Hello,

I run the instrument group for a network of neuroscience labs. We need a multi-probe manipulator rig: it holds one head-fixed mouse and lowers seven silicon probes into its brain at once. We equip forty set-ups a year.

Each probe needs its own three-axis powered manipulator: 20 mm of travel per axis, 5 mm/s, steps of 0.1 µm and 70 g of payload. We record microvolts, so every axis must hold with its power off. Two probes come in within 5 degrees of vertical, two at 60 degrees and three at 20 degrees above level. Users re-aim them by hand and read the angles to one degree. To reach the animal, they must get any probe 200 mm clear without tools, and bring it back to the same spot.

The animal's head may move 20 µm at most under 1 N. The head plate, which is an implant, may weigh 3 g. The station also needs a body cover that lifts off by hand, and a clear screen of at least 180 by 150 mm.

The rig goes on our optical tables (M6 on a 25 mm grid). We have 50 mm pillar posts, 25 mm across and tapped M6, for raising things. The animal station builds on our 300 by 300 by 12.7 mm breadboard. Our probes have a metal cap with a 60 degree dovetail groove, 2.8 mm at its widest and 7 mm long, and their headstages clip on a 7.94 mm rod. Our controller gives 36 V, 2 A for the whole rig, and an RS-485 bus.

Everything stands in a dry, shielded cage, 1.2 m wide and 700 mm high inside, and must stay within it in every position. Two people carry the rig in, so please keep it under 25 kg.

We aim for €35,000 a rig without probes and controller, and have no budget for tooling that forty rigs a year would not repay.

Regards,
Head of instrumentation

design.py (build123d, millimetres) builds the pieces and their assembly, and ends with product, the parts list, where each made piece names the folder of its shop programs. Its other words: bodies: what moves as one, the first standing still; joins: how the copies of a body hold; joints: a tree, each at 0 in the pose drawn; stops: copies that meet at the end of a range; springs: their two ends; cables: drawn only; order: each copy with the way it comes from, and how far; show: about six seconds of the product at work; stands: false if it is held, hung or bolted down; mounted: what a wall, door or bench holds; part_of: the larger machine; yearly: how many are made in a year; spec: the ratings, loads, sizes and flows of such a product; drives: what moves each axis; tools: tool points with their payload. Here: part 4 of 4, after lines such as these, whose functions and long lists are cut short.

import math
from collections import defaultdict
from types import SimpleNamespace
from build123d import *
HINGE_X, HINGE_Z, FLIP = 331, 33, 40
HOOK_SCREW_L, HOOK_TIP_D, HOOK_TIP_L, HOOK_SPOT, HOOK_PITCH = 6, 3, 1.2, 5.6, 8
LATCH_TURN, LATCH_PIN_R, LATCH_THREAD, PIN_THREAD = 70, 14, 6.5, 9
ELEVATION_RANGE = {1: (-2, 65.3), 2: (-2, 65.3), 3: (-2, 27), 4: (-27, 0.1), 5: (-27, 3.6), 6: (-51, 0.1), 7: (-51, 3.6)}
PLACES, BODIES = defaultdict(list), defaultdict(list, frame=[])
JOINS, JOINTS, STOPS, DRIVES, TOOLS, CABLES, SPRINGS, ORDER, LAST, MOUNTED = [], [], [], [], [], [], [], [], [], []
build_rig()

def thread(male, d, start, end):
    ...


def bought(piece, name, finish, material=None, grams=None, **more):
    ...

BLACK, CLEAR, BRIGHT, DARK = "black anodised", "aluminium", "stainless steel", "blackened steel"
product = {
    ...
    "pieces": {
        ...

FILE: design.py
        **bought("Hook screw", "set screw M5x6 with a flat brass tip and a locking patch", BRIGHT, "stainless steel", 0.8,
                 threads=[thread(True, 5, (0, 0, HOOK_TIP_L), (0, 0, HOOK_TIP_L + HOOK_SCREW_L))]),
        **bought("Jaw spacer", "spacer sleeve for M5, 8 across, 12 long", BRIGHT, "stainless steel", 2.7),
        **bought("Jaw lever", "adjustable clamping lever, 45 long, with M5 internal thread in a steel insert", "black plastic", "PA6", 15, threads=[thread(False, 5, (0, 0, 0), (0, 0, 11))]),
        **bought("Post nut", "ISO4035 M6", BRIGHT),
        **bought("Stand screw", "TAPPING 2.9x13", BRIGHT),
        **bought("Magnet", "MAGNET 6x2", "chrome"),
        **bought("Stop dowel", "hardened dowel pin ISO 8734, 4 m6 x 32", "steel", "bearing steel", 3.2),
        **bought("Tower dowel", "ISO2338 2x6", BRIGHT),
        **bought("Arch dowel", "ISO2338 2x6", BRIGHT),
        **bought("Latch pin", "ISO2338 3x8", BRIGHT),
        **bought("Holder dowel", "ISO2338 2x6", BRIGHT),
        **bought("Thumb washer", "NYLON M6", "white plastic"),
        **bought("Wave washer", "DIN137 M8", BRIGHT),
        **bought("Knob washer", "DIN137 M3", BRIGHT),
        **bought("Disc spring", "disc spring DIN 2093 A 20, 20 x 10.2 x 1.1, 1.55 free", DARK, "spring steel", 2),
    },
    "bodies": dict(BODIES),
    "joins": JOINS,
    "joints": JOINTS,
    "stops": STOPS,
    "springs": SPRINGS,
    "drives": DRIVES,
    "tools": TOOLS,
    # Supply: 36 V, 2 A from the controller and its hub, which stand apart, by one lead to each manipulator's M8 plug; the stop button takes the 36 V away.
    # With all 21 axes at full speed the rig draws 1.3 A on average; each board's 47 uF gives the peaks.
    # M8 plug to driver board J1, fused at 1 A: one four-core cable for each manipulator (36 V at 0.2 A, ground, RS-485 A and B).
    # On each board a step-down converter gives 3.3 V, 0.15 A to the microcontroller, the transceiver and the three encoders.
    # Each piezo stack (0 to 36 V, 0.4 A rms, 1.7 A for some 10 us of the flyback) has its own 3.6 A bridge, a choke that smooths its pulses into the ramp, and a damping resistor.
    # One six-core lead from J2 (Y), J3 (Z) or J4 (X) reaches stack and read head. The encoders are absolute: no axis is homed after a stop.
    # There are no brakes or fans. The headstages' data leads belong to the user's recorder
    "cables": CABLES,
    "order": ORDER,
    "show": [
        {"move": {"latch D": LATCH_TURN}, "seconds": 0.3},
        {"move": {"flip D": FLIP}, "seconds": 0.8},
        {"move": {"azimuth D": 25, "elevation 6": -35, "spin 6.turn": 90, "elevation 1": 15, "azimuth B": -12}, "seconds": 1.1},
        {"move": {"flip D": 0}, "seconds": 0.8},
        {"move": {"latch D": 0}, "seconds": 0.3},
        {"move": {"Y1": 3, "Z1": 2, "Y2": -3, "Z2": 2, "Y3": 1, "Z3": -1, "Y4": -1, "Z4": 1, "Y5": -2, "Z5": -1, "Y6": -4, "Z6": 4, "Y7": -2, "Z7": -1}, "seconds": 0.6},
        {"move": {"X1": 9, "X2": 9, "X3": 5, "X4": 3, "X5": 3, "X6": 12, "X7": 3}, "seconds": 1.1},
        {"move": {f"X{n}": 0 for n in ELEVATION_RANGE}, "seconds": 0.7},
        {"move": {f"{axis}{n}": 0 for axis in "YZ" for n in ELEVATION_RANGE}, "seconds": 0.4},
    ],
    "stands": False,
    "mounted": MOUNTED,
    "part_of": "optical table",  # the rig is a product of its own, which is screwed to the user's table
    "spec": {"grams": 21000, "volts": 36},
}
